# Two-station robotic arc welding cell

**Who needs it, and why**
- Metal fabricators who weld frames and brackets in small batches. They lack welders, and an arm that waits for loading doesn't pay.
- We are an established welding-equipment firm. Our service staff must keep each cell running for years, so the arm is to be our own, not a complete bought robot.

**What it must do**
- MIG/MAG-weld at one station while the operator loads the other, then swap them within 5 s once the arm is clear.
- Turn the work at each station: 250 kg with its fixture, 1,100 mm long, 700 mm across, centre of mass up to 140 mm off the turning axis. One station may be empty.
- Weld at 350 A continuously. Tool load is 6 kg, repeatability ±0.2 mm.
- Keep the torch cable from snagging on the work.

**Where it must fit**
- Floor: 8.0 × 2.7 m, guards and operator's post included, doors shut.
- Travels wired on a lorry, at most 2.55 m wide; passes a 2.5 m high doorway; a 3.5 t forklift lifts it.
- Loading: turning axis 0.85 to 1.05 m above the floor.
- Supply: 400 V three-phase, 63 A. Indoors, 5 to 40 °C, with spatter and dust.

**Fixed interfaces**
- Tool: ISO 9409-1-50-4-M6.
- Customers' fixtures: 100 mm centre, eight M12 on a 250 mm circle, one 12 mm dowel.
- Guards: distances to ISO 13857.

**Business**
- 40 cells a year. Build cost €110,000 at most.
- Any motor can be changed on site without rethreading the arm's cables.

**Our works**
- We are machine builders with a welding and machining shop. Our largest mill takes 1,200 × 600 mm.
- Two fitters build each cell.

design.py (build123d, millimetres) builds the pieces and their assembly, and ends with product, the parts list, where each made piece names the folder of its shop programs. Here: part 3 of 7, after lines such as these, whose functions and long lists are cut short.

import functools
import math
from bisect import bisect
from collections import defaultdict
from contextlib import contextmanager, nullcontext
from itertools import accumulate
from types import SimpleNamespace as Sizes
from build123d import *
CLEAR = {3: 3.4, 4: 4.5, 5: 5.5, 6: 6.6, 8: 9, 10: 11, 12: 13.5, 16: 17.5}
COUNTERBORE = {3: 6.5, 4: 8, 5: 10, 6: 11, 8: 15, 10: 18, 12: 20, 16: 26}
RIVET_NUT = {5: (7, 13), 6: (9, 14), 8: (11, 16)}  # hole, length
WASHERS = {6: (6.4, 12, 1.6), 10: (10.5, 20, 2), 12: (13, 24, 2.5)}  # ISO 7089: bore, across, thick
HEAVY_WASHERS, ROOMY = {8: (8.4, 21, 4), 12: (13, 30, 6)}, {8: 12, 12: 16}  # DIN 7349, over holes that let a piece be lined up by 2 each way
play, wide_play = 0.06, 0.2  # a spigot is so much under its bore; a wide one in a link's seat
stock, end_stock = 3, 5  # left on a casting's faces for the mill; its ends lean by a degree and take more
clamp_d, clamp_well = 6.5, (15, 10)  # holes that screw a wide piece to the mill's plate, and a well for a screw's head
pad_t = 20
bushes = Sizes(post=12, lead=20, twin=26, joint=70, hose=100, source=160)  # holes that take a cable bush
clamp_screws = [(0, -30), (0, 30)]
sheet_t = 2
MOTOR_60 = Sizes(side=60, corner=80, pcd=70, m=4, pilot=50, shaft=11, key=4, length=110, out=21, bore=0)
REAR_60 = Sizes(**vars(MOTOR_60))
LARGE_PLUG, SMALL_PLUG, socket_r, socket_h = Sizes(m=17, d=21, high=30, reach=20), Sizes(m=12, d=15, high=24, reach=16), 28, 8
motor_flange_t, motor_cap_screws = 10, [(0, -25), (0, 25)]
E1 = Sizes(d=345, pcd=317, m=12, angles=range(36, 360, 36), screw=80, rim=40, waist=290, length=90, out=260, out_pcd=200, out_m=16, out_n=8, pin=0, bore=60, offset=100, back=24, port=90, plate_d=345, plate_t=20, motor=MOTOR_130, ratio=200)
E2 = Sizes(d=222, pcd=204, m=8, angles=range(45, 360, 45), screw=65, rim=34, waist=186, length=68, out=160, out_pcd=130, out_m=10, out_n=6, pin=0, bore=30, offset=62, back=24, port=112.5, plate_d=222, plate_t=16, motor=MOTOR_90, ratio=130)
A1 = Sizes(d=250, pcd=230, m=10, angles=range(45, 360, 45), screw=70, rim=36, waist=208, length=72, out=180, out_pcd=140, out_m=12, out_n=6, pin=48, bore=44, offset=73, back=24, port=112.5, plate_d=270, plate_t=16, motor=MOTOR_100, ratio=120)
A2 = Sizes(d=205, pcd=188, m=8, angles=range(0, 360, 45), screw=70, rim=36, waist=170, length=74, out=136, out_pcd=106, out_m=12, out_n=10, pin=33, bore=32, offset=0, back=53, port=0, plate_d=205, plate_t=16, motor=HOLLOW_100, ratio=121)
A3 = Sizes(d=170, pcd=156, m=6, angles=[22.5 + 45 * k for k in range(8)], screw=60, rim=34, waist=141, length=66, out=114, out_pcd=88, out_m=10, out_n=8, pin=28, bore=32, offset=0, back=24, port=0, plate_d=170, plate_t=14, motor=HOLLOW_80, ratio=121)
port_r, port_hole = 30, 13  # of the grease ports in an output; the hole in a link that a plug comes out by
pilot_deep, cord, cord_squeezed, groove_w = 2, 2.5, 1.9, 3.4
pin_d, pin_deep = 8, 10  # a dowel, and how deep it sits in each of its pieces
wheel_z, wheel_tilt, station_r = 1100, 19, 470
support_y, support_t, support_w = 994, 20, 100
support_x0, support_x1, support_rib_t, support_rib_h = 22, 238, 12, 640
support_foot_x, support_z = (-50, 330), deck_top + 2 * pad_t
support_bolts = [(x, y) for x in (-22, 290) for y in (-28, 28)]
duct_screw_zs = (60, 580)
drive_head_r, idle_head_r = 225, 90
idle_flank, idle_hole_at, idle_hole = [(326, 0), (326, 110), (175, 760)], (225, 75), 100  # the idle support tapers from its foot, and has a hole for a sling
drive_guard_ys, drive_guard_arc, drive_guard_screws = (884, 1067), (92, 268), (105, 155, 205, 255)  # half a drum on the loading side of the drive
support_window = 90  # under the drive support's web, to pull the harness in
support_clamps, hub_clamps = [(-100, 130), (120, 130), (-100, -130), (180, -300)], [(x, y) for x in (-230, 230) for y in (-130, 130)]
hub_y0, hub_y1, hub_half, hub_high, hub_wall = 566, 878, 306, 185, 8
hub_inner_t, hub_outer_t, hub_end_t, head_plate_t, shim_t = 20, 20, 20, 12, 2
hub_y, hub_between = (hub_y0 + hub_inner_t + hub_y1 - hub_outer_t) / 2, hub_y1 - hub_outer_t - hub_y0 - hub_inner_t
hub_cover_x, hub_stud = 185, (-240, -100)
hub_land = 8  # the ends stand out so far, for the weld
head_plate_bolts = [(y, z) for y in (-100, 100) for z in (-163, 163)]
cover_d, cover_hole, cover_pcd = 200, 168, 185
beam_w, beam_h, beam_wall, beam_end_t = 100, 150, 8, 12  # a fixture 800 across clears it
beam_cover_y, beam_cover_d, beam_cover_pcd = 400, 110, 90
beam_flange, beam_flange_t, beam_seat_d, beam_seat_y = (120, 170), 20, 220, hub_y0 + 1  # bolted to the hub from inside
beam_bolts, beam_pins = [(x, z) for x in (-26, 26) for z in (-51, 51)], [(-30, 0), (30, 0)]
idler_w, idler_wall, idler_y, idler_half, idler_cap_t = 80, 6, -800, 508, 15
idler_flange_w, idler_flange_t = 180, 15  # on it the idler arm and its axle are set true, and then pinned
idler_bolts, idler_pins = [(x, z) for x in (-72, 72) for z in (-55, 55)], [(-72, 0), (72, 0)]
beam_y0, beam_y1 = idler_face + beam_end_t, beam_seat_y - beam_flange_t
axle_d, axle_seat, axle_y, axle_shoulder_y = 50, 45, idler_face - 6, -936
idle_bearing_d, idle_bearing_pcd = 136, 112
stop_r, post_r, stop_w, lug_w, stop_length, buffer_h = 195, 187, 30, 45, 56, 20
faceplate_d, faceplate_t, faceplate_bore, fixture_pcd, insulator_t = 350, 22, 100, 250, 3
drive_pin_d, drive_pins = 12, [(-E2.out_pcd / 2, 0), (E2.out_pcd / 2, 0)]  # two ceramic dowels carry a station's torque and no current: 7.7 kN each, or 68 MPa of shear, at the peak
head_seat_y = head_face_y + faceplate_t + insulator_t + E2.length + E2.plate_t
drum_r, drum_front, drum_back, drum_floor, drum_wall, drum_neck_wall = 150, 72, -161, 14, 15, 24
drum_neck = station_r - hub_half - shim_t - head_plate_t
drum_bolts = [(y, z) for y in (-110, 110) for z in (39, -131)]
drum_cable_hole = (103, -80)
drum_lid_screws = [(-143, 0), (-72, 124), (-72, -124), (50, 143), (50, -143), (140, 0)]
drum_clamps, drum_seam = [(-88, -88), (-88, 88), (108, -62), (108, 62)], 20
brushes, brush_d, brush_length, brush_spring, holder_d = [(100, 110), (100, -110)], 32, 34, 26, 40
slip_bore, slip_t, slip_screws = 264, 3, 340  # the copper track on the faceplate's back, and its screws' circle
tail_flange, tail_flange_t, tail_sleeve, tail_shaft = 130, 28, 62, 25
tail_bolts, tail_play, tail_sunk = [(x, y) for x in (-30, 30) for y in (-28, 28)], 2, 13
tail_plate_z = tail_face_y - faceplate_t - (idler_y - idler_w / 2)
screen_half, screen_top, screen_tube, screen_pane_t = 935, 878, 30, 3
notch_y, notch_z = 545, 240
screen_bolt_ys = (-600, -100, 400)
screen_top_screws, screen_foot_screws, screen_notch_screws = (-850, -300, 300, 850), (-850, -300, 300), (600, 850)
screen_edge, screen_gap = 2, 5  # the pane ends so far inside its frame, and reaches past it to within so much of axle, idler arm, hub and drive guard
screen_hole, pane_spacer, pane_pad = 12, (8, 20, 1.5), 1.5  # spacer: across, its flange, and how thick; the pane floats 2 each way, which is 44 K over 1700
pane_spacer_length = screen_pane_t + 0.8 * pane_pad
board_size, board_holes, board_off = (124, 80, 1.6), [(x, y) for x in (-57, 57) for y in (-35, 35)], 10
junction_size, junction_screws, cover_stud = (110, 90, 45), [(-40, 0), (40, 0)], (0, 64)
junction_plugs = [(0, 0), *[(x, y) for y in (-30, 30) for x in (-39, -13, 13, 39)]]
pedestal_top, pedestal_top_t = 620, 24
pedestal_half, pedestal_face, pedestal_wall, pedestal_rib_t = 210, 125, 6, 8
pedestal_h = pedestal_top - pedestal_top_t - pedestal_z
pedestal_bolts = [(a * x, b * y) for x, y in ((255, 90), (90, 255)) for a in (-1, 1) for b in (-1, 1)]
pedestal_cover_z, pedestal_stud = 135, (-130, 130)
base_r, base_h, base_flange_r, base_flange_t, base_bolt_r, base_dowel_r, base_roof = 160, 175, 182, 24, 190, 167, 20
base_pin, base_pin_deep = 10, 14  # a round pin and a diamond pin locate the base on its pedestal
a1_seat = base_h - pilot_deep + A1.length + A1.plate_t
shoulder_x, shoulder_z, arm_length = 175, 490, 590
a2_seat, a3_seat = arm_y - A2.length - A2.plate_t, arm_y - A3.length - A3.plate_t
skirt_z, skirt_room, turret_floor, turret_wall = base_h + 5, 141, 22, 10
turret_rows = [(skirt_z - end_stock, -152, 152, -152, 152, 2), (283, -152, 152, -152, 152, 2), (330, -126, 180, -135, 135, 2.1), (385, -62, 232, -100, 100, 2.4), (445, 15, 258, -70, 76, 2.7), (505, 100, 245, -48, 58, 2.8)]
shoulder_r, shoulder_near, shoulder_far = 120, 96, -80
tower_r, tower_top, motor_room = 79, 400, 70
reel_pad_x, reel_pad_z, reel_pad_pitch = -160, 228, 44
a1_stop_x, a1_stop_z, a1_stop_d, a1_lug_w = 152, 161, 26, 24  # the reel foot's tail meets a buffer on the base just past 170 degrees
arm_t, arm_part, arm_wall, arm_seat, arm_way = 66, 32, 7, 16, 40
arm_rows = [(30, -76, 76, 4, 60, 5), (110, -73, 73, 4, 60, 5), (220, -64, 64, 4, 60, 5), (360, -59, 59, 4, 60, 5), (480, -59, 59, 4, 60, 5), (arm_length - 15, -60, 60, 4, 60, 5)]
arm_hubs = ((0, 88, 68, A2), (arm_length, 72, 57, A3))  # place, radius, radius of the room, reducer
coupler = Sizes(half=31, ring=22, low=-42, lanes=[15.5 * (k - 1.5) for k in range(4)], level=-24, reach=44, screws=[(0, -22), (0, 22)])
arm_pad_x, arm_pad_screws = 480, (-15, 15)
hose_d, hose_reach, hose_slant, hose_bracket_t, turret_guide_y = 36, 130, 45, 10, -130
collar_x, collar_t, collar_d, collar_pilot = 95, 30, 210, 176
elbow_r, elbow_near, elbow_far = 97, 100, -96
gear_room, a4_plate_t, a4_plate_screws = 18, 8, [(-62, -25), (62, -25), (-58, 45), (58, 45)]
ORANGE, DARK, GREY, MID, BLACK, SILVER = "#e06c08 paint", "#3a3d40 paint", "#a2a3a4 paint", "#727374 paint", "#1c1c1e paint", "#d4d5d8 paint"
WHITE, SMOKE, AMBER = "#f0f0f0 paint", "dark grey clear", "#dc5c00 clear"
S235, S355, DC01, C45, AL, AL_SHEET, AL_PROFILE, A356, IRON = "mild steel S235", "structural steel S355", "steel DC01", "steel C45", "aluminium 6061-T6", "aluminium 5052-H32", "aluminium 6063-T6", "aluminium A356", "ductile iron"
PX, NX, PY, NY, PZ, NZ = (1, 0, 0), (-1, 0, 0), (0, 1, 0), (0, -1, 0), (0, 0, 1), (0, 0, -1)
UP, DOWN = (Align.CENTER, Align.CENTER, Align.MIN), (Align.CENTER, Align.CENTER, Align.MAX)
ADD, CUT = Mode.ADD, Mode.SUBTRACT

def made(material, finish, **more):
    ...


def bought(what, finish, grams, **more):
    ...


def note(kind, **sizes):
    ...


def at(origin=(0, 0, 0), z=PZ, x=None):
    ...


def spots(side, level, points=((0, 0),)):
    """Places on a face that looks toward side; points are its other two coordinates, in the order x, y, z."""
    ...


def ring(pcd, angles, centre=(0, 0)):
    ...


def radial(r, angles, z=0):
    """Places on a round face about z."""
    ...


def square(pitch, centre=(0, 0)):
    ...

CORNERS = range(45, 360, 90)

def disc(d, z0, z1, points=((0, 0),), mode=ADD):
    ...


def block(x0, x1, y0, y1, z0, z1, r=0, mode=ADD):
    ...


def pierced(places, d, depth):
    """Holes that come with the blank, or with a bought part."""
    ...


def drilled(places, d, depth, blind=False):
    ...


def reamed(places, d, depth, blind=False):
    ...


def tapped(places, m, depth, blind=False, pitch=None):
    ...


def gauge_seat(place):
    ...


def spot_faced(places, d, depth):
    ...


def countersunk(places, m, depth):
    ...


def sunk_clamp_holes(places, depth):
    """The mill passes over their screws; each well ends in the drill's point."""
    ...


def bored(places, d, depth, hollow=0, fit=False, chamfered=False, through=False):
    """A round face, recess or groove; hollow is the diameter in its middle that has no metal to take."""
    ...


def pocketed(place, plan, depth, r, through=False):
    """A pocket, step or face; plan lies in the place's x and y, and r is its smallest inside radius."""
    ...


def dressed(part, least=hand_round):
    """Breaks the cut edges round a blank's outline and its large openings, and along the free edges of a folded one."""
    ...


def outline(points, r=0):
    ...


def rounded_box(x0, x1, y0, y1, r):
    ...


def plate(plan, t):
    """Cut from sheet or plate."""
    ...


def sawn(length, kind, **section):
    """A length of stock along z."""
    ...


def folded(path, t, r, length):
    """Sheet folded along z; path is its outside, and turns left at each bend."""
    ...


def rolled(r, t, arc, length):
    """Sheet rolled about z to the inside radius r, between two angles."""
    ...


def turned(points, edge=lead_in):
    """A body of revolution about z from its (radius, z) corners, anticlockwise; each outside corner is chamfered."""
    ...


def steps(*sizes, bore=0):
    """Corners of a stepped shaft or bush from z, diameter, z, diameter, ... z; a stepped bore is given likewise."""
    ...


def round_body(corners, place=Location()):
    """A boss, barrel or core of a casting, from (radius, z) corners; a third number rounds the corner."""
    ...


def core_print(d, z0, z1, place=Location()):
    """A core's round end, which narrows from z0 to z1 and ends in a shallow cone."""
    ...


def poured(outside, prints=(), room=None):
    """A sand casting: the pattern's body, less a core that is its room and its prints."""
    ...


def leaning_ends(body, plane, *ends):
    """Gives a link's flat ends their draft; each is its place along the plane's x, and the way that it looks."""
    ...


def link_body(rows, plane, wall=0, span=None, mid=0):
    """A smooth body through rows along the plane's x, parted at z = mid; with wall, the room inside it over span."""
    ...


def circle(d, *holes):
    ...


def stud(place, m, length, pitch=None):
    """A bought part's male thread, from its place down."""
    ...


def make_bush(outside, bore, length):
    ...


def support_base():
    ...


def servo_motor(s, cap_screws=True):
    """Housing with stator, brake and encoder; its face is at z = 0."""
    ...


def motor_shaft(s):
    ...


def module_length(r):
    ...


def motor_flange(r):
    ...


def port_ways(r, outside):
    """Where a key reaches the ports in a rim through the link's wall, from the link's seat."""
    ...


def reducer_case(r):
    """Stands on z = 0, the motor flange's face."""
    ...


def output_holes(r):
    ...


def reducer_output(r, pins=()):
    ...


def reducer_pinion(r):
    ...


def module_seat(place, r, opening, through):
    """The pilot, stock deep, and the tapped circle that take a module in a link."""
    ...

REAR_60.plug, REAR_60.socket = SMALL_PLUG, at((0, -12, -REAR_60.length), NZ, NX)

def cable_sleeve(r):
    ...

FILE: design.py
@made("stainless steel 304", "steel")
def make_a3_sleeve():
    return cable_sleeve(A3)


MOTOR_60.name, MOTOR_60.sold_as = "Motor 60", "AC servo motor 60 frame, 400 V 0.2 kW 0.64 Nm 1.5 A, 3000 rpm rated and 6000 at most, 24 V brake 1.3 Nm, safety-rated absolute encoder"


@bought(MOTOR_60.sold_as, BLACK, 975)
def make_motor_60():
    return servo_motor(MOTOR_60, cap_screws=False)


@bought(MOTOR_60.sold_as, "steel", 325)
def make_motor_60_shaft():
    return motor_shaft(MOTOR_60)


REAR_60.sold_as = MOTOR_60.sold_as + ", shaft seal, rear socket"


@bought(REAR_60.sold_as, BLACK, 975)
def make_a4_motor():
    return servo_motor(REAR_60, cap_screws=False)


@bought(REAR_60.sold_as, "steel", 325)
def make_a4_motor_shaft():
    return motor_shaft(REAR_60)


E1.name, E1.sold_as = "Exchange", "hollow cycloidal reducer 200:1, 1960 Nm, 345 across, with output bearings, seals and two grease ports"


@made(AL, "aluminium")
def make_exchange_motor_flange():
    return motor_flange(E1)


@bought(E1.sold_as, "blackened steel", 27500)
def make_exchange_reducer_case():
    return reducer_case(E1)


@bought(E1.sold_as, "steel", 22350)
def make_exchange_reducer_output():
    return reducer_output(E1)


@bought(E1.sold_as, "steel", 110)
def make_exchange_reducer_pinion():
    return reducer_pinion(E1)


E2.name, E2.sold_as = "Station", "hollow cycloidal reducer 130:1, 490 Nm, 222 across, with output bearings, seals and two grease ports"


@made(AL, "aluminium")
def make_station_motor_flange():
    return motor_flange(E2)


@bought(E2.sold_as, "blackened steel", 8030)
def make_station_reducer_case():
    return reducer_case(E2)


@bought(E2.sold_as, "steel", 6420)
def make_station_reducer_output():
    return reducer_output(E2, drive_pins)


@bought(E2.sold_as, "steel", 75)
def make_station_reducer_pinion():
    return reducer_pinion(E2)


A1.name, A1.sold_as = "A1", "hollow cycloidal reducer 120:1, 980 Nm, 250 across, with output bearings, seals and two grease ports"


@made(AL, "aluminium")
def make_a1_motor_flange():
    return motor_flange(A1)


@bought(A1.sold_as, "blackened steel", 10725)
def make_a1_reducer_case():
    return reducer_case(A1)


@bought(A1.sold_as, "steel", 8625)
def make_a1_reducer_output():
    return reducer_output(A1)


@bought(A1.sold_as, "steel", 90)
def make_a1_reducer_pinion():
    return reducer_pinion(A1)


A2.name, A2.sold_as = "A2", "cycloidal reducer with hollow input shaft 121:1, 784 Nm, 205 across, bore 32, with output bearings, seals and two grease ports"


@made(AL, "aluminium")
def make_a2_motor_flange():
    return motor_flange(A2)


@bought(A2.sold_as, "blackened steel", 11900)
def make_a2_reducer_case():
    return reducer_case(A2)


@bought(A2.sold_as, "steel", 2000)
def make_a2_reducer_output():
    return reducer_output(A2)


@bought(A2.sold_as, "steel", 430)
def make_a2_reducer_pinion():
    return reducer_pinion(A2)


A3.name, A3.sold_as = "A3", "cycloidal reducer with hollow input shaft 121:1, 412 Nm, 170 across, bore 32, with output bearings, seals and two grease ports"


@made(AL, "aluminium")
def make_a3_motor_flange():
    return motor_flange(A3)


@bought(A3.sold_as, "blackened steel", 5600)
def make_a3_reducer_case():
    return reducer_case(A3)


@bought(A3.sold_as, "steel", 2685)
def make_a3_reducer_output():
    return reducer_output(A3)


@bought(A3.sold_as, "steel", 180)
def make_a3_reducer_pinion():
    return reducer_pinion(A3)


def access_cover(d, pcd, m):
    plate(circle(d), sheet_t)
    pierced(spots(PZ, sheet_t, ring(pcd, CORNERS)), CLEAR[m], sheet_t)


@made(DC01, "#55575a paint")
def make_access_cover():
    with BuildPart() as p:
        access_cover(cover_d, cover_pcd, 5)
    return p.part


@made(DC01, "#55575a paint")
def make_board_cover():
    with BuildPart() as p:
        access_cover(cover_d, cover_pcd, 5)
        pierced(spots(PZ, sheet_t, board_holes), 4.2, sheet_t)  # clinch standoffs
    return p.part


@made(DC01, "#55575a paint")
def make_junction_cover():
    with BuildPart() as p:
        access_cover(cover_d, cover_pcd, 5)
        pierced(spots(PZ, sheet_t, junction_screws), CLEAR[5], sheet_t)
    return p.part


@bought("motor lead junction, one harness to eight keyed plugs, 400 V 36 A", "black plastic", 450)
def make_junction():
    w, h, deep = junction_size
    with BuildPart() as p:
        block(-w / 2, w / 2, -h / 2, h / 2, 8 - deep, 0, r=8)
        disc(32, -deep, 0, junction_plugs[:1])
        disc(18, -deep, 0, junction_plugs[1:])
        tapped(spots(PZ, 0, junction_screws), 5, 12, blind=True)
    return p.part


@made("FR4", "green plastic")
def make_brake_board():
    w, h, t = board_size
    with BuildPart() as p:
        extrude(rounded_box(-w / 2, w / 2, -h / 2, h / 2, 0), t)
        pierced(spots(PZ, t, board_holes), 3.2, t)
    return p.part


# ================================================================ positioner supports; their plates' y is the height above the foot
head_y = wheel_z - support_z
tilted = lambda u, v: tuple((Rot(0, 0, wheel_tilt) * Pos(u, v)).position + Vector(0, head_y))[:2]


@made(S235, DARK)
def make_support_foot():
    with BuildPart() as p:
        support_base()
        drilled(spots(PZ, pad_t, support_bolts), CLEAR[12], pad_t)
    return p.part


@made(S235, DARK)
def make_support_rib():
    with BuildPart() as p:
        plate(rounded_box(-support_w / 2 + 2, support_w / 2 - 2, 0, support_rib_h, 0), support_rib_t)
        tapped(spots(PX, support_w / 2 - 2, [(y, support_rib_t / 2) for y in duct_screw_zs]), 5, 12, blind=True)
    return p.part


duct_half = (support_x1 - support_x0 + support_rib_t) / 2


@made(DC01, DARK)
def make_duct_cover():
    with BuildPart() as p:
        plate(rounded_box(-duct_half - 10, duct_half + 10, 8, support_rib_h - 8, 3), sheet_t)
        pierced(spots(PZ, sheet_t, [(x, y) for x in (-duct_half, duct_half) for y in duct_screw_zs]), CLEAR[5], sheet_t)
    return p.part


def support_plate(r, shoulder, flank):
    with BuildSketch() as plan:
        Polygon((support_x0, flank[0][1]), *flank, (r * math.cos(shoulder), head_y + r * math.sin(shoulder)), (support_x0, head_y), align=None)
        with Locations((0, head_y)):
            Circle(r)
    plate(plan.face(), support_t)


@made(S235, DARK)
def make_drive_support():
    with BuildPart() as p:
        support_plate(drive_head_r, 0.1, [(support_x1, support_window), (support_x1, support_rib_h + 20)])
        pierced(spots(PZ, support_t, [(0, head_y)]), bushes.joint, support_t)
        drilled(spots(PZ, support_t, [(x, y + head_y) for x, y in support_clamps]), clamp_d, support_t)
        bored(spots(PZ, support_t, [(0, head_y)]), E1.out, pilot_deep, hollow=bushes.joint, fit=True, chamfered=True)
        drilled(spots(PZ, support_t, [(x, y + head_y) for x, y in output_holes(E1)]), CLEAR[E1.out_m], support_t)
        tapped(spots(PZ, support_t, [tilted(u, 0) for u in (-stop_r, stop_r)]), 12, support_t, pitch=1)
        tapped([Pos(0, head_y) * s for s in radial(drive_head_r, drive_guard_screws, support_t / 2)], 5, 12, blind=True)
    return p.part


drive_guard_length = drive_guard_ys[1] - drive_guard_ys[0]
drive_guard_holes = radial(drive_head_r + sheet_t, drive_guard_screws, support_y - drive_guard_ys[0])


@made(DC01, DARK)
def make_drive_guard():
    """Shuts the way past the exchange drive, and covers its stop lug."""
    with BuildPart() as p:
        rolled(drive_head_r, sheet_t, drive_guard_arc, drive_guard_length)
        pierced(drive_guard_holes, CLEAR[5], 2 * sheet_t)
    return p.part


@made(DC01, DARK)
def make_drive_guard_end():
    first, middle, last = ring(2 * (drive_head_r + sheet_t), (drive_guard_arc[0], 180, drive_guard_arc[1]))
    with BuildSketch() as plan:
        with BuildLine():
            ThreePointArc(first, middle, last)
            Line(last, first)
        make_face()
    with BuildPart() as p:
        plate(plan.face(), sheet_t)
    return p.part


@made(S235, DARK)
def make_idle_support():
    with BuildPart() as p:
        support_plate(idle_head_r, 0.5, idle_flank)
        pierced(spots(PZ, support_t, [idle_hole_at]), idle_hole, support_t)
        tapped(spots(PZ, support_t, ring(idle_bearing_pcd, CORNERS, (0, head_y))), 10, support_t)
    return p.part


@made(S355, DARK)
def make_stop_post():
    with BuildPart() as p:
        sawn(stop_length, "rect", w=stop_w, h=stop_w)
        tapped(spots(PY, stop_w / 2, [(0, stop_length - 20)]), 8, 16, blind=True)
    return p.part


@bought("polyurethane buffer 25 x 20, M8 stud", "#c8a038 plastic", 25)
def make_buffer():
    with BuildPart() as p:
        turned(steps(0, 25, buffer_h), 2)
        stud(Location(), 8, 12)
    return p.part


@bought("inductive safety switch M12 with lock nut, 4 mm, 24 V, two channels", "chrome", 42)
def make_position_switch():
    with BuildPart() as p:
        with BuildSketch():
            RegularPolygon(8.5, 6, major_radius=False)
        extrude(amount=4)
        disc(11, 4, 25)
        stud(Location(), 12, support_t + 3, pitch=1)
    return p.part


IDLE_BEARING = "self-aligning flanged bearing unit with set screws, bore 45, round flange 136"


@bought(IDLE_BEARING, GREY, 1700)
def make_idle_bearing_housing():
    with BuildPart() as p:
        turned(steps(0, idle_bearing_d, 14, 90, 32, bore=(0, 60.1, 6, 72.05, 26, 60.1, 32)))
        pierced(spots(PZ, 14, ring(idle_bearing_pcd, CORNERS)), CLEAR[10], 14)
    return p.part


idle_ring = support_y - support_t / 2 + axle_shoulder_y
idle_set_screws = [spots(side, 30 * sum(side), [(0, idle_ring - 8)])[0] for side in (PX, NY)]


@bought(IDLE_BEARING, "steel", 600)
def make_idle_bearing_ring():
    with BuildPart() as p:
        turned(steps(2, 60, 6.05, 72, 25.95, 60, idle_ring, bore=axle_seat))
        tapped(idle_set_screws, 8, 8)
    return p.part


# ================================================================ wheel: hub box, beam and idler arm
hub_sheet = hub_half - hub_land


@made(S235, ORANGE)
def make_hub_outer_plate():  # its seat is milled on the welded hub box, 612 x 370 x 312; the drive support's and the pedestal's likewise on their weldments
    with BuildSketch() as plan:
        Rectangle(2 * hub_sheet, 2 * hub_high)
        Circle(drive_head_r - 3)  # closes the drive guard's mouth
    with BuildPart() as p:
        plate(plan.face(), hub_outer_t)
        block(E1.offset - 72, E1.offset + 72, -72, 72, 0, hub_outer_t, r=15, mode=CUT)  # the motor's way
        disc(144, 0, hub_outer_t, mode=CUT)  # a key reaches the beam's screws, and a reamer its pins
        dressed(p.part)
        drilled(spots(PZ, hub_outer_t, hub_clamps), clamp_d, hub_outer_t)
        bored(spots(PZ, hub_outer_t), E1.plate_d, pilot_deep, hollow=120, fit=True, chamfered=True)
        tapped(spots(PZ, hub_outer_t - pilot_deep, ring(E1.pcd, E1.angles)), E1.m, hub_outer_t - pilot_deep)
    return p.part


@made(S235, ORANGE)
def make_hub_inner_plate():
    with BuildPart() as p:
        plate(rounded_box(-hub_sheet, hub_sheet, -hub_high, hub_high, 0), hub_inner_t)
        dressed(p.part)
        drilled(spots(NZ, 0, hub_clamps), clamp_d, hub_inner_t)
        seat = beam_seat_y - hub_y0
        bored(spots(NZ, 0), beam_seat_d, seat)
        upright = lambda points: [Rot(0, 0, wheel_tilt) * s for s in spots(NZ, seat, points)]
        drilled(upright(beam_bolts), CLEAR[16], hub_inner_t - seat)
        reamed(upright(beam_pins), pin_d, hub_inner_t - seat)
    return p.part


@made(S235, ORANGE)
def make_hub_wall():
    with BuildPart() as p:
        plate(rounded_box(-hub_sheet, hub_sheet, -hub_between / 2, hub_between / 2, 0), hub_wall)
        pierced(spots(PZ, hub_wall, [(-hub_cover_x, 0), (hub_cover_x, 0)]), cover_hole, hub_wall)
        tapped(spots(PZ, hub_wall, [s for x in (-hub_cover_x, hub_cover_x) for s in ring(cover_pcd, CORNERS, (x, 0))]), 5, hub_wall)
        dressed(p.part)
    return p.part


@made(S235, ORANGE)
def make_hub_end():
    with BuildPart() as p:
        plate(rounded_box(-hub_between / 2, hub_between / 2, hub_wall - hub_high, hub_high - hub_wall, 0), hub_end_t)
        block(-120, 120, -135, 135, 0, hub_end_t, r=15, mode=CUT)
        tapped(spots(PZ, hub_end_t, head_plate_bolts), 12, hub_end_t)
    return p.part


@made(S355, ORANGE)
def make_stop_lug():
    with BuildPart() as p:
        sawn(support_y - support_t / 2 - hub_y1 - 6, "rect", w=stop_w, h=lug_w)
    return p.part

@made(S355, ORANGE)
def make_beam():
    with BuildPart() as p:
        sawn(beam_y1 - beam_y0, "box", w=beam_w, h=beam_h, wall=beam_wall, r=16)
        for side in (PY, NY):
            tapped(spots(side, side[1] * beam_h / 2, [(0, y - beam_y0) for y in screen_bolt_ys]), 8, beam_wall)
        for side in (PX, NX):
            drilled(spots(side, side[0] * beam_w / 2, [(0, beam_cover_y - beam_y0)]), 25, beam_wall)
            tapped(spots(side, side[0] * beam_w / 2, ring(beam_cover_pcd, CORNERS, (0, beam_cover_y - beam_y0))), 5, beam_wall)
    return p.part


@made(DC01, "#c9c2c2 paint")
def make_beam_cover():
    with BuildPart() as p:
        access_cover(beam_cover_d, beam_cover_pcd, 5)
    return p.part


def idler_flange_plan():
    return rounded_box(-idler_flange_w / 2, idler_flange_w / 2, -beam_h / 2, beam_h / 2, 5)


@made(S235, ORANGE)
def make_beam_end():
    with BuildPart() as p:
        plate(idler_flange_plan(), beam_end_t)
        pierced(spots(PZ, beam_end_t, idler_bolts), ROOMY[12], beam_end_t)
        reamed(spots(PZ, beam_end_t, idler_pins), pin_d, beam_end_t)
    return p.part


@made(S235, ORANGE)
def make_beam_flange():
    w, h = beam_flange
    with BuildPart() as p:
        plate(rounded_box(-w / 2, w / 2, -h / 2, h / 2, 10), beam_flange_t)
        tapped(spots(PZ, beam_flange_t, beam_bolts), 16, beam_flange_t)
        reamed(spots(PZ, beam_flange_t, beam_pins), pin_d, beam_flange_t)
    return p.part


@made(S235, ORANGE)
def make_idler_flange():
    with BuildPart() as p:
        plate(idler_flange_plan(), idler_flange_t)
        pierced(spots(PZ, idler_flange_t), axle_d + 1, idler_flange_t)
        tapped(spots(PZ, idler_flange_t, idler_bolts), 12, idler_flange_t)
        reamed(spots(PZ, idler_flange_t, idler_pins), pin_d, idler_flange_t)
    return p.part


@made(S355, ORANGE)
def make_idler_arm():
    middle = [(0, idler_half)]
    ends = [(0, idler_half + s * station_r) for s in (-1, 1)]
    with BuildPart() as p:
        sawn(2 * idler_half, "box", w=idler_w, h=idler_w, wall=idler_wall, r=10)
        for side in (PY, NY):
            bored(spots(side, side[1] * idler_w / 2, middle), axle_d + 0.2, idler_wall, through=True)
            bored(spots(side, side[1] * idler_w / 2, ends), tail_sleeve + 2 * tail_play, idler_wall + 1, through=True)
        tapped(spots(NY, -idler_w / 2, [(y, z + x) for _, z in ends for x, y in tail_bolts]), 8, idler_wall + 1)
    return p.part


@made(S235, ORANGE)
def make_idler_cap():
    with BuildPart() as p:
        plate(rounded_box(-idler_w / 2, idler_w / 2, -idler_w / 2, idler_w / 2, 10), idler_cap_t)
    return p.part


@made(S355, "steel")
def make_axle():
    shoulder = axle_y - axle_shoulder_y
    with BuildPart() as p:
        turned(steps(0, axle_d, shoulder - 3, axle_seat, shoulder + idle_ring - 2), 1)  # the shoulder stands off the bearing: welding changes the wheel's length
    return p.part


# ---------------------------------------------------------------- headstock: z points to the work, x to the hub
def drum_plan(inset=0, neck=0, r=0):
    radius, end = drum_r - inset, drum_neck - neck
    with BuildSketch() as plan:
        with BuildLine():
            Polyline((0, -radius), (end, -radius), (end, radius), (0, radius))
            ThreePointArc((0, radius), (-radius, 0), (0, -radius))
        make_face()
        if r:
            fillet(plan.vertices().group_by(Axis.X)[-1], r)
    return plan.face()


def drafted(plan, z0, z1, draft):
    way = math.copysign(1, z1 - z0)
    face = Pos(0, 0, z0) * plan
    return Solid.extrude_taper(face if face.normal_at().Z * way > 0 else -face, (0, 0, z1 - z0), draft)


drum_part = -drum_floor / 2


@made(A356, SILVER)
def make_headstock_housing():
    top, bottom = drum_front + stock, drum_back - stock
    plan, room = drum_plan(-1.5, -stock - 2.5, 6), drum_plan(drum_wall - 1.5, drum_neck_wall, 10)
    outside = drafted(plan, drum_part, top, 1) + drafted(plan, drum_part, bottom, 1)
    outside -= [round_body([(0, bottom - 1), (13.5, bottom - 1), (10.5, drum_part), (12, top + 1), (0, top + 1)], Pos(drum_seam, side * (drum_r + 9))) for side in (-1, 1)]  # crease between drum and neck
    front, back = drafted(room, stock, top + 1, -1), drafted(room, -drum_floor, bottom - 1, -1)
    outside -= [front.fillet(5, front.faces().sort_by(Axis.Z)[0].edges()), back.fillet(5, back.faces().sort_by(Axis.Z)[-1].edges())]
    over = rounded_box(-170, 170, -170, 170, 30)
    with BuildPart() as p:
        poured(outside)
        drilled(spots(PZ, stock, drum_clamps), clamp_d, stock + drum_floor)
        pocketed(at((0, 0, bottom), NZ), over, stock, 30)
        tapped(spots(NZ, drum_back, drum_lid_screws), 4, 12, blind=True)
        pocketed(at((0, 0, top)), over, stock, 30)
        tapped(spots(PZ, drum_front, drum_lid_screws), 4, 12, blind=True)
        pocketed(at((0, 0, stock)), rounded_box(-20, E2.offset + 50, -50, 50, 11), stock + drum_floor, 11, through=True)  # the motor's way
        module_seat(Location(), E2, 36, drum_floor)
        bored(spots(PZ, stock, brushes), holder_d + 1, stock)
        bored(spots(PZ, 0, brushes), brush_d, drum_floor, through=True)
        pocketed(at((drum_neck + 6, 0, 0), PX), rounded_box(-170, 170, drum_back - 20, drum_front + 20, 30), 6, 30)
        tapped(spots(PX, drum_neck, drum_bolts), 10, drum_neck_wall)
        bored(spots(PX, drum_neck, [drum_cable_hole]), 50, drum_neck_wall, through=True)
        gauge_seat(at((-drum_r - 1, 0, drum_front - 30), NX))
        drilled(port_ways(E2, drum_r + 1), port_hole, drum_wall + 2)
    return p.part


def drum_lid():
    plate(drum_plan(0.5, 0.5, 3), sheet_t)
    pierced(spots(PZ, sheet_t, drum_lid_screws), CLEAR[4], sheet_t)


@made(AL_SHEET, SILVER)
def make_headstock_lid():
    with BuildPart() as p:
        drum_lid()
        dressed(p.part)
    return p.part


@made(AL_SHEET, SILVER)
def make_spatter_shield():
    with BuildPart() as p:
        drum_lid()
        pierced(spots(PZ, sheet_t), E2.waist + 2, sheet_t)
        pierced(spots(PZ, sheet_t, brushes), holder_d + 1, sheet_t)
        dressed(p.part)
    return p.part


@made(S235, ORANGE)
def make_headstock_plate():
    """Its x is the housing's y, and its y the housing's z."""
    middle = head_seat_y - hub_y
    with BuildPart() as p:
        plate(rounded_box(-hub_high, hub_high, head_seat_y - hub_y1, head_seat_y - hub_y0, 0), head_plate_t)
        pierced(spots(PZ, head_plate_t, [drum_cable_hole]), 60, head_plate_t)
        drilled(spots(PZ, head_plate_t, drum_bolts), CLEAR[10], head_plate_t)
        drilled(spots(PZ, head_plate_t, [(z, middle + y) for y, z in head_plate_bolts]), CLEAR[12], head_plate_t)
        dressed(p.part)
    return p.part


@made("stainless steel 304", "steel")
def make_headstock_shim():  # the middle one of a set; one pair of them squares and places a headstock
    ys = sorted({y for y, _ in head_plate_bolts})
    with BuildPart() as p:
        plate(rounded_box(ys[0] - 30, ys[1] + 30, -14, 14, 3), shim_t)
        pierced(spots(PZ, shim_t, [(y, 0) for y in ys]), CLEAR[12], shim_t)
    return p.part


sleeve_d, sleeve_collar, sleeve_flange, sleeve_floor = 13, 23, 2, 7  # each screw is tightened to 15 kN on a steel washer: 83 MPa on the collar
slip_holes = ring(slip_screws, [22.5 + 45 * k for k in range(8)])


@made(C45, "steel")
def make_faceplate():
    with BuildPart() as p:
        turned(steps(0, faceplate_d, faceplate_t, bore=faceplate_bore), 1)
        drilled(spots(PZ, faceplate_t, output_holes(E2)), sleeve_d, faceplate_t)
        spot_faced(spots(PZ, faceplate_t, output_holes(E2)), sleeve_collar + 1, faceplate_t - sleeve_floor)
        tapped(spots(PZ, faceplate_t, ring(fixture_pcd, 8)), 12, faceplate_t)
        reamed(spots(PZ, faceplate_t, ring(fixture_pcd, [22.5])), 12, faceplate_t)
        tapped(spots(NZ, 0, slip_holes), 4, 10, blind=True)
        reamed(spots(NZ, 0, drive_pins), drive_pin_d, pin_deep + 2, blind=True)
        gauge_seat(at((-faceplate_d / 2, 0, faceplate_t / 2), NX))
    return p.part


@made("copper", "copper")
def make_slip_ring():
    with BuildPart() as p:
        plate(circle(faceplate_d + 2, slip_bore), slip_t)
        countersunk(spots(NZ, 0, slip_holes), 4, slip_t)
        dressed(p.part)
    return p.part


@bought("insulating shoulder sleeve M10, glass epoxy", "#b8a86a plastic", 2)
def make_insulating_sleeve():
    with BuildPart() as p:
        turned(steps(0.5, sleeve_d - 0.2, sleeve_floor, sleeve_collar, sleeve_floor + sleeve_flange, bore=10.4), 0.2)
    return p.part


@bought("zirconia dowel 12 m6 x 24, as for welding fixtures", "white plastic", 16)
def make_drive_pin():
    return make_bush(drive_pin_d, 0, 2 * pin_deep + insulator_t + 1)


@made("phenolic laminate", "#6b4426 plastic")
def make_faceplate_insulator():
    with BuildPart() as p:
        turned(steps(-4, E2.out + 14, insulator_t, faceplate_bore - play, insulator_t + 5, bore=(-4, E2.out, 0, E2.bore + 10, insulator_t + 5)))
        drilled(spots(PZ, insulator_t, output_holes(E2)), CLEAR[10], insulator_t)
        drilled(spots(PZ, insulator_t, drive_pins), drive_pin_d + 0.5, insulator_t)
    return p.part


faceplate_z = module_length(E2) + insulator_t
brush_z = faceplate_z - slip_t - brush_length
brush_floor, holder_top = brush_z - brush_spring, faceplate_z - slip_t - 4


@made("phenolic laminate", "#6b4426 plastic")
def make_brush_holder():
    with BuildPart() as p:
        turned(steps(-drum_floor, brush_d - 0.08, 0, holder_d, holder_top, bore=(-drum_floor, 25, brush_floor, brush_d + 0.1, holder_top)))
    return p.part


@bought("copper-graphite earthing brush 32 x 34, 200 A, with an M10 thread for its lead", "#5a4034 plastic", 140)
def make_brush():
    with BuildPart() as p:
        turned(steps(0, brush_d - 0.2, brush_length), 0.5)
        tapped(spots(NZ, 0), 10, 18, blind=True)  # for the return lead's end
    return p.part


@made("spring steel", "steel")
def make_brush_spring():
    with BuildPart() as p:
        note("spring", wire=2.5, outer=brush_d - 1, active_coils=4, free_length=brush_spring + 12, fitted_length=brush_spring)
        extrude(circle(brush_d - 1, brush_d - 6), brush_spring)
    return p.part


# ---------------------------------------------------------------- tailstock: z points to the work from the idler arm's outer face
# One toroidal roller bearing lets the spindle tilt, and slide by 1 each way between keeper and hub: a fixture grows by 0.9 at 60 K
# A bush 70 behind it, with 0.3 of play all round, carries the bare faceplate at 0.25 degrees, half of what the bearing allows. The housing is packed with grease for life, between lip seal and cap
tail_bearing, tail_seal, tail_bush, tail_bush_play = (25, 52, 18), (32, 52, 7), (32, 40, 20), 0.3
tail_nose, tail_float, tail_web_bore, tail_stem, keeper_d, end_washer_t = idler_w + 7, 1, 46, 22, 50, 4
tail_collar_z = tail_nose - tail_seal[2] - 2
tail_bearing_z, keeper_z = tail_collar_z - tail_bearing[2], -tail_float
tail_hub_z, tail_hub_face = tail_nose + tail_float, tail_plate_z - insulator_t


@made(C45, GREY)
def make_tail_housing():
    seat = tail_bearing[1] - 0.02
    with BuildPart() as p:
        turned(steps(-tail_flange_t, tail_flange, 0, tail_sleeve, tail_nose, bore=(-tail_flange_t, tail_bearing[1], 0, tail_bush[1], tail_bush[2], tail_web_bore, tail_bearing_z, seat, tail_nose)))
        drilled(spots(NZ, -tail_flange_t, tail_bolts), ROOMY[8], tail_flange_t)
        spot_faced(spots(NZ, -tail_flange_t, tail_bolts), HEAVY_WASHERS[8][1] + 2 * tail_play, tail_sunk)
    return p.part


@bought("push-in cap for a bore of 52, EPDM", "black rubber", 12)
def make_tail_cap():
    with BuildPart() as p:
        turned(steps(-2, tail_bearing[1] + 6, 0, tail_bearing[1] + 0.2, 8, bore=(-2, 0, 1, tail_bearing[1] - 5, 8)))
    return p.part


@made(C45, "steel")
def make_tail_shaft():
    with BuildPart() as p:
        turned(steps(keeper_z + 0.2, tail_stem - play, tail_bearing_z + 0.5, tail_shaft + 0.01, tail_collar_z, tail_seal[0], tail_hub_z, tail_shaft + 0.04, tail_hub_face - 0.2))
        tapped(spots(NZ, keeper_z + 0.2) + spots(PZ, tail_hub_face - 0.2), 10, 15, blind=True)
    return p.part


@made(C45, "steel")
def make_tail_spacer():  # clamps the inner ring, and runs in the bush
    with BuildPart() as p:
        turned(steps(keeper_z, tail_bush[0] - 2 * tail_bush_play, tail_bearing_z, bore=tail_stem))
    return p.part


@bought("sintered bronze bush ISO 2795, 32 x 40 x 20", "bronze", 60)
def make_tail_bush():
    bore, outside, length = tail_bush
    return make_bush(outside + 0.04, bore, length)


@bought("shaft end washer 11 x 50 x 4", "zinc steel", 58)
def make_keeper():
    return make_bush(keeper_d, CLEAR[10], end_washer_t)


@made(C45, "steel")
def make_tail_hub():
    with BuildPart() as p:
        turned(steps(tail_hub_z, E2.out - play, tail_hub_face, bore=tail_shaft))
        tapped(spots(NZ, tail_hub_z, output_holes(E2)), 10, tail_hub_face - tail_hub_z)
    return p.part


@bought("shaft end washer 11 x 32 x 4", "zinc steel", 22)
def make_end_washer():
    return make_bush(32, CLEAR[10], end_washer_t)


# ---------------------------------------------------------------- flash screen: two like halves
screen_foot = beam_h / 2
screen_clear = screen_top - screen_tube


def screen_bar(length, front=()):
    with BuildPart() as p:
        sawn(length, "box", w=screen_tube, h=screen_tube, wall=3, r=5)
        if front:
            drilled(spots(NX, -screen_tube / 2, [(0, z) for z in front]), RIVET_NUT[5][0], 3)
    return p.part


@made(S235, ORANGE)
def make_screen_top_rail():
    return screen_bar(2 * screen_half, [y + screen_half for y in screen_top_screws])


@made(S235, ORANGE)
def make_screen_foot_rail():
    """Solid, since the screws that hold the screen go through it."""
    with BuildPart() as p:
        sawn(screen_half + notch_y, "rect", w=screen_tube, h=screen_tube)
        tapped(spots(NX, -screen_tube / 2, [(0, y + screen_half) for y in screen_foot_screws]), 5, 15, blind=True)
        drilled(spots(PY, screen_tube / 2, [(0, y + screen_half) for y in screen_bolt_ys]), CLEAR[8], screen_tube)
    return p.part


@made(S235, ORANGE)
def make_screen_notch_rail():
    return screen_bar(screen_half - notch_y + screen_tube, [y - notch_y + screen_tube for y in screen_notch_screws])


@made(S235, ORANGE)
def make_screen_stile():
    return screen_bar(screen_clear - screen_foot - screen_tube)


@made(S235, ORANGE)
def make_screen_drive_stile():
    return screen_bar(screen_clear - notch_z - screen_tube)


@made(S235, ORANGE)
def make_screen_notch_stile():
    return screen_bar(notch_z - screen_foot - screen_tube)


screen_screws = [(y, z) for ys, z in ((screen_top_screws, screen_top - screen_tube / 2), (screen_foot_screws, screen_foot + screen_tube / 2), (screen_notch_screws, notch_z + screen_tube / 2)) for y in ys]


@made("PC", AMBER)
def make_screen_pane():  # welding-grade, ISO 25980
    end, top, foot = screen_half - screen_edge, screen_top - screen_edge, screen_foot + screen_edge
    over = lambda high: round(high / math.cos(math.radians(wheel_tilt)) - screen_tube / 2 * math.tan(math.radians(wheel_tilt))) + screen_gap
    # The lower edge, from the idle end: to which y, and how far from the axis
    stairs = [(idler_y - idler_w / 2 - screen_gap, axle_d / 2), (idler_y + idler_w / 2 - screen_gap, over(idler_w / 2)), (notch_y - screen_edge, foot),
              (hub_y0 - screen_gap, beam_flange[1] / 2 + screen_gap), (hub_y1 - hub_outer_t - screen_gap, over(hub_high)), (end, drive_head_r + sheet_t + screen_gap)]
    edge = [(y, z) for (y0, _), (y1, z) in zip([(-end, 0), *stairs], stairs) for y in (y0, y1)]
    with BuildPart() as p:
        plate(outline([*edge, (end, top), (-end, top)], 4), screen_pane_t)
        pierced(spots(PZ, screen_pane_t, screen_screws), screen_hole, screen_pane_t)
    return p.part


@bought("flanged spacer bush M5, 8 x 4.2, flange 20, stainless", "steel", 4.5)
def make_pane_spacer():  # the screw is tightened on it, and not on the pane
    d, flange, thick = pane_spacer
    with BuildPart() as p:
        turned(steps(0, d, pane_spacer_length, flange, pane_spacer_length + thick, bore=5.3), 0.2)
    return p.part


@bought("rubber washer 8 x 20 x 1.5, EPDM", "black rubber", 0.5, material="rubber EPDM")
def make_pane_pad():  # squeezed by a fifth
    return make_bush(pane_spacer[1], pane_spacer[0], pane_pad)


# ================================================================ pedestal
def octagon(half, face, r=0):
    return outline([(half, -face), (half, face), (face, half), (-face, half), (-half, face), (-half, -face), (-face, -half), (face, -half)], r)


base_bolts, base_dowels = ring(2 * base_bolt_r, 4), ring(2 * base_dowel_r, (45, 225))
pedestal_clamps, roof_clamps, rim_clamps = ring(468, CORNERS), ring(236, 6), ring(342, range(22, 360, 45))
pedestal_corner = (pedestal_half + pedestal_face) / math.sqrt(2)


@made(S235, MID)
def make_pedestal_foot():
    with BuildPart() as p:
        plate(octagon(285, 185, 10), pad_t)
        pierced(spots(PZ, pad_t), 300, pad_t)
        drilled(spots(PZ, pad_t, pedestal_bolts), CLEAR[16], pad_t)
    return p.part


@made(S235, MID)
def make_pedestal_wall():
    back = pedestal_rib_t / 2 / math.sqrt(2)
    end = ((pedestal_half + pedestal_face) / 2 + back, (pedestal_half + pedestal_face) / 2 - back)
    with BuildPart() as p:
        folded([(end[0], -end[1]), (pedestal_half, -pedestal_face), (pedestal_half, pedestal_face), end], pedestal_wall, 8, pedestal_h)
        pierced(spots(PX, pedestal_half, [(0, pedestal_cover_z)]), cover_hole, pedestal_wall)
        tapped(spots(PX, pedestal_half, ring(cover_pcd, CORNERS, (0, pedestal_cover_z))), 5, pedestal_wall)
    return p.part


@made(S235, MID)
def make_pedestal_rib():
    with BuildPart() as p:
        plate(outline([(-14, 0), (80, 0), (80, 15), (10, pedestal_h), (-14, pedestal_h)]), pedestal_rib_t)
    return p.part


@made(S235, MID)
def make_pedestal_top():
    with BuildPart() as p:
        plate(octagon(pedestal_half + 12, pedestal_face + 8, 10), pedestal_top_t + 1)
        pierced(spots(PZ, pedestal_top_t + 1), 140, pedestal_top_t + 1)
        drilled(spots(PZ, pedestal_top_t + 1, pedestal_clamps), clamp_d, pedestal_top_t + 1)
        bored(spots(PZ, pedestal_top_t + 1), 2 * base_bolt_r + 56, 1, hollow=140)
        tapped(spots(PZ, pedestal_top_t, base_bolts), 16, pedestal_top_t)
        reamed(spots(PZ, pedestal_top_t, base_dowels), base_pin, base_pin_deep + 1, blind=True)
    return p.part


# ================================================================ arm: base and turret, from the pedestal's top
@made(IRON, "#4a4c50 paint")
def make_base():
    top, under, lug_top = base_h + stock, -stock, base_flange_t + stock
    ceiling = base_h - pilot_deep - base_roof
    shell = round_body([(0, under), (base_flange_r, under), (base_flange_r - 1, base_flange_t - 2, 4), (base_r, base_flange_t - 2, 6), (base_r - 7, top, 10), (0, top)])
    room = round_body([(0, under), (150, under), (142, ceiling, 10), (0, ceiling)])
    lug = drafted(rounded_box(base_r - 30, base_bolt_r + 24, -34, 34, 20), under, lug_top, 2)
    with BuildPart() as p:
        poured(shell.fuse(*[Rot(0, 0, a) * lug for a in range(0, 360, 90)]), [core_print(300, under, under - 60)], room)
        drilled(spots(PZ, top, roof_clamps), clamp_d, top - ceiling)
        drilled(spots(NZ, under, rim_clamps), clamp_d, base_flange_t + 1)
        bored(spots(NZ, under), 2 * base_bolt_r + 70, stock, hollow=290)
        spot_faced(spots(NZ, ceiling, output_holes(A1)), COUNTERBORE[A1.out_m], 2)
        reamed(spots(NZ, 0, base_dowels), base_pin, base_pin_deep + 1, blind=True)
        drilled(spots(NZ, 0, base_bolts), CLEAR[16], lug_top)
        bored(spots(PZ, top), 2 * base_r + 10, stock)
        bored(spots(PZ, base_h), A1.bore + 6, base_h - ceiling, through=True)
        bored(spots(PZ, base_h), A1.out, pilot_deep, hollow=A1.bore + 6, fit=True, chamfered=True)
        drilled(spots(PZ, base_h - pilot_deep, output_holes(A1)), CLEAR[A1.out_m], base_roof)
        spot_faced(spots(PZ, lug_top, base_bolts), 34, stock)
        reamed(spots(PZ, base_h - pilot_deep, [(-A1.pin, 0)]), pin_d, pin_deep, blind=True)
        bored(spots(PX, a1_stop_x + 4, [(0, a1_stop_z)]), a1_stop_d + 4, 4)
        tapped(spots(PX, a1_stop_x, [(0, a1_stop_z)]), 12, 22, blind=True)
        gauge_seat(at((0, 6 - base_r, base_h - 12), NY))
    return p.part


@bought("stop pin M12 with a polyurethane sleeve 26 x 26", "black plastic", 55)
def make_stop_pin():
    with BuildPart() as p:
        turned(steps(0, a1_stop_d, a1_stop_d), 1.5)
        with BuildSketch(Plane.XY.offset(a1_stop_d)):
            RegularPolygon(4, 6, major_radius=False)
        extrude(amount=-8, mode=CUT)
        stud(Location(), 12, 20)
    return p.part


reel_pad_screws = square(reel_pad_pitch, (0, reel_pad_z))
a1_place, a2_place = at((0, 0, a1_seat), NZ, NX), at((shoulder_x, a2_seat, shoulder_z), PY, PZ)
a1_port_ways = [a1_place * s for s in port_ways(A1, turret_rows[0][2])]


@made(IRON, ORANGE)
def make_turret():
    upright = Plane((0, 0, 0), x_dir=PZ, z_dir=PY)
    shoulder, tower, rear = at((shoulder_x, 0, shoulder_z), PY), Pos(-A1.offset, 0), at((0, 0, reel_pad_z), NX)
    floor, recess, way = a1_seat + turret_floor, A2.plate_d / 2 + 5, A2.motor.corner / 2 + 2
    barrel = round_body([(0, shoulder_far), (88, shoulder_far, 10), (shoulder_r, -20, 30), (shoulder_r + 1, 0), (shoulder_r - 1, shoulder_near, 6), (0, shoulder_near)], shoulder)
    outside = leaning_ends(link_body(turret_rows, upright), upright, (turret_rows[0][0], -1)).fuse(
        barrel,
        round_body([(0, floor + 5), (tower_r, floor + 5), (tower_r, tower_top, 6), (0, tower_top + 2)], tower),
        round_body([(0, 120), (43, 120), (40, stock - reel_pad_x, 3), (0, stock + 1 - reel_pad_x)], rear))
    room = link_body(turret_rows, upright, turret_wall, (floor, 480)).cut(round_body([(0, 4), (shoulder_r - 3, 4), (shoulder_r - 3, 120), (0, 120)], shoulder)).fuse(
        round_body([(0, shoulder_far + 12), (78, shoulder_far + 12, 6), (shoulder_r - 11, -18, 20), (shoulder_r - 11, 4, 5), (way, 4), (way, a2_seat + stock), (recess, a2_seat + stock), (recess + 2, shoulder_near + 1), (0, shoulder_near + 1)], shoulder),
        extrude(Pos(0, 0, a1_seat - 10) * rounded_box(-A1.offset - 56, -A1.offset + 56, -56, 56, 12), 50),
        Solid.make_cylinder(50, 50, Plane.XY.offset(a1_seat - 10)))
    prints = [core_print(2 * skirt_room, a1_seat - stock, skirt_z - 60), core_print(2 * motor_room + 6, floor + 10, tower_top + 40, tower),
              core_print(2 * recess + 4, shoulder_near - 1, shoulder_near + 35, shoulder), core_print(2 * motor_room + 4, shoulder_far + 30, shoulder_far - 35, shoulder)]
    with BuildPart() as p:
        poured(outside, prints, room)
        bored(spots(NZ, skirt_z - end_stock), 340, end_stock, hollow=2 * skirt_room - 10)
        module_seat(a1_place, A1, 96, turret_floor + 2)
        module_seat(a2_place, A2, 2 * way - 4, a2_seat - 3)
        bored(spots(NX, reel_pad_x - stock - 1, [(0, reel_pad_z)]), 96, stock + 1)
        tapped(spots(NX, reel_pad_x, reel_pad_screws), 8, 24)
        drilled(a1_port_ways, port_hole, turret_wall + 4)
        gauge_seat(at((0, turret_rows[0][3] - 0.5, skirt_z + 10), NY))
        gauge_seat(at((shoulder_x + shoulder_r - 0.5, shoulder_near - 14, shoulder_z), PX))
    return p.part


cover_boss = 12  # under a cover's screws; where there is more room over the motor, they lie in wells


def motor_cover(length, inside, head, lip, hood=False):
    """Slips over the motor's back, which lies at z = 0; its lip hides the hole that the motor comes out by. A hood goes over a plug, and down over its lead."""
    half = LARGE_PLUG.d / 2 + 1.5
    with BuildPart() as p:
        note("print")
        add(round_body([(0, -head), (inside + 3, -head, 12), (inside + 3, length - 3), (lip, length - 3), (lip, length), (0, length)]))
        if hood:
            for wall, mode in ((3, Mode.ADD), (0, CUT)):
                block(3 - lip - wall, socket_r + half + wall, -half - wall, half + wall, -LARGE_PLUG.high - 2 - wall, length, r=half - 2 + wall, mode=mode)
        add(round_body([(0, 3 - head), (inside, 3 - head, 9), (inside, length), (0, length)]), mode=CUT)
        disc(15, 2 - head, 0, motor_cap_screws)
        if head > cover_boss:
            pierced(spots(NZ, -head, motor_cap_screws), 9, head - cover_boss)
        pierced(spots(NZ, -cover_boss, motor_cap_screws), CLEAR[4], cover_boss)
    return p.part


@made("PA12", ORANGE)
def make_base_motor_cover():
    return motor_cover(a1_seat + A1.motor.length - tower_top - 3, 56, cover_boss, motor_room - 3, hood=True)


@made("PA12", ORANGE)
def make_shoulder_motor_cover():
    return motor_cover(A2.motor.length - a2_seat + shoulder_far - 2, 63.5, 52, motor_room + 7)


@made("PA12", BLACK)
def make_elbow_motor_cover():
    return motor_cover(A3.motor.length - a3_seat + elbow_far - 4, 65, 58, 69)


# ---------------------------------------------------------------- lower arm: x along it from A2, z outward from the reducers' faces
arm_cap_screws = lambda x, room: ring(2 * room + 15, CORNERS, (x, 0))
arm_clamps = [(x, y) for x in (0, arm_length) for y in (-port_r, port_r)]  # opened out last, as the way to the grease plugs


@made(A356, ORANGE)
def make_lower_arm():
    low, high = -pilot_deep - stock, arm_t + stock
    hubs = [round_body([(0, low), (r - 1, low, 6), (r, arm_part), (r - 1, high, 6), (0, high)], Pos(x, 0)) for x, r, _, _ in arm_hubs]
    pad = round_body([(0, 45), (31, 45), (29, high, 3), (0, high)], Pos(arm_pad_x, 0))
    room = link_body(arm_rows, Plane.XY, arm_wall, (arm_hubs[0][2] + 4, arm_length - arm_hubs[1][2] - 4), arm_part).fuse(
        extrude(Plane.YZ.offset(40) * rounded_box(-coupler.half, coupler.half, arm_seat + stock + 4, 50, 8), arm_length - 80))
    prints = [round_body([(0, arm_seat + stock), (r + 1, arm_seat + stock), (r - 1, high + 30), (0, high + 30)], Pos(x, 0)) for x, _, r, _ in arm_hubs]
    with BuildPart() as p:
        poured(link_body(arm_rows, Plane.XY, mid=arm_part).fuse(*hubs, pad), prints, room)
        sunk_clamp_holes(spots(NZ, low, arm_clamps), arm_seat + stock - low)
        for x, r, inside, reducer in arm_hubs:
            holes = [(x + u, v) for u, v in output_holes(reducer)]
            bored(spots(NZ, low, [(x, 0)]), 2 * r + 10, stock)
            bored(spots(NZ, -pilot_deep, [(x, 0)]), reducer.out, pilot_deep, fit=True, chamfered=True)
            drilled(spots(NZ, 0, holes), CLEAR[reducer.out_m], arm_seat + stock)
            bored(spots(NZ, 0, [(x, 0)]), arm_way, arm_seat + stock, through=True)
            reamed(spots(NZ, 0, [(x + math.copysign(reducer.pin, arm_length / 2 - x), 0)]), pin_d, pin_deep, blind=True)
            bored(spots(PZ, high, [(x, 0)]), 2 * r + 10, stock, hollow=2 * inside - 6)
            spot_faced(spots(PZ, arm_seat + stock, holes), WASHERS[reducer.out_m][1] + 1, stock)
            gauge_seat(at((x, r - 0.5, arm_seat / 2 + 1), PY))
            tapped(spots(PZ, arm_t, arm_cap_screws(x, inside)), 4, 10, blind=True)
        bored(spots(PZ, high, [(arm_pad_x, 0)]), 70, stock)
        tapped(spots(PZ, arm_t, [(arm_pad_x + x, 0) for x in arm_pad_screws]), 6, 16)
        drilled(spots(NZ, 0, arm_clamps), port_hole, arm_seat + stock)
    return p.part


def arm_cap(room):
    with BuildPart() as p:
        plate(circle(2 * room + 25), 3)
        pierced(spots(PZ, 3, arm_cap_screws(0, room) + coupler.screws), CLEAR[4], 3)
    return p.part


@bought("angled four-way lead junction, a feed-through connector with earth tag and eight keyed hybrid plugs M12, 400 V 4 A", "black plastic", 190)
def make_lead_coupler():
    d, wall = SMALL_PLUG.d, coupler.ring / 2 + SMALL_PLUG.d
    with BuildPart() as p:
        block(-19, wall, -coupler.half, coupler.half, -14, 0, r=3)
        block(wall - 7, wall, -coupler.half, coupler.half, coupler.level - 8, 0, r=3)
        disc(d, coupler.low, 0, ring(coupler.ring, 4))
        with Locations(*spots(PX, wall - 4, [(y, coupler.level) for y in coupler.lanes])):
            Cylinder(d / 2, coupler.reach - wall + 4, align=UP)
        tapped(spots(PZ, 0, coupler.screws), 4, 9, blind=True)
    return p.part


@made(AL_SHEET, ORANGE)
def make_shoulder_cap():
    return arm_cap(arm_hubs[0][2])


@made(AL_SHEET, ORANGE)
def make_elbow_cap():
    return arm_cap(arm_hubs[1][2])


arm_clamp = Pos(30, -hose_reach, hose_bracket_t) * Rot(0, 0, -hose_slant)


@made(AL_SHEET, ORANGE)
def make_hose_bracket():
    with BuildPart() as p:
        plate(outline([(-28, 16), (-28, -70), (-6, -hose_reach - 34), (34, -hose_reach - 34), (66, -hose_reach + 10), (66, -hose_reach + 36), (28, -65), (28, 16)], 8), hose_bracket_t)
        drilled(spots(PZ, hose_bracket_t, [(x, 0) for x in arm_pad_screws]), CLEAR[6], hose_bracket_t)
        tapped([arm_clamp * s for s in spots(PZ, 0, clamp_screws)], 6, hose_bracket_t)
    return p.part


clamp_h = hose_d + 14


@bought("half of a ribbed pipe clamp for conduit 36", "black plastic", 35)
def make_hose_clamp():
    """The hose runs along x; two halves, screwed shut, squeeze it by 0.5."""
    with BuildPart() as p:
        block(-15, 15, -38, 38, 0, clamp_h / 2, r=5)
        pierced(spots(PX, 15, [(0, clamp_h / 2)]), hose_d - 0.5, 30)
        pierced(spots(PZ, clamp_h / 2, clamp_screws), CLEAR[6], clamp_h / 2)
    return p.part


@bought("bell-mouthed sliding guide for conduit 36", "black plastic", 70)
def make_hose_guide():
    with BuildPart() as p:
        block(-15, 15, -38, 38, 0, clamp_h, r=5)
        with BuildSketch() as half:
            with BuildLine():
                ThreePointArc((-15, clamp_h / 2 - 2), (0, hose_d / 2 + 1.5), (15, clamp_h / 2 - 2))
                Polyline((15, clamp_h / 2 - 2), (15, 0), (-15, 0), (-15, clamp_h / 2 - 2))
            make_face()
        revolve(Pos(0, 0, clamp_h / 2) * half.face(), Axis((0, 0, clamp_h / 2), PX), mode=CUT)
        pierced(spots(PZ, clamp_h, clamp_screws), CLEAR[6], clamp_h)
    return p.part


# ---------------------------------------------------------------- elbow: from A3, x along the forearm
ALONG = Plane((0, 0, 0), x_dir=PX, z_dir=NY)
a3_place = at((0, a3_seat, 0), PY, NZ)
a4_plate_x = collar_x - stock - a4_plate_t

def a4_plate_plan(grow=0):
    with BuildSketch() as plan:
        Circle(collar_pilot / 2 - 2 + grow)
        with Locations((0, -collar_pilot / 2 - 46 - grow)):
            Rectangle(collar_pilot + 10, collar_pilot, mode=CUT)
    return plan.face()
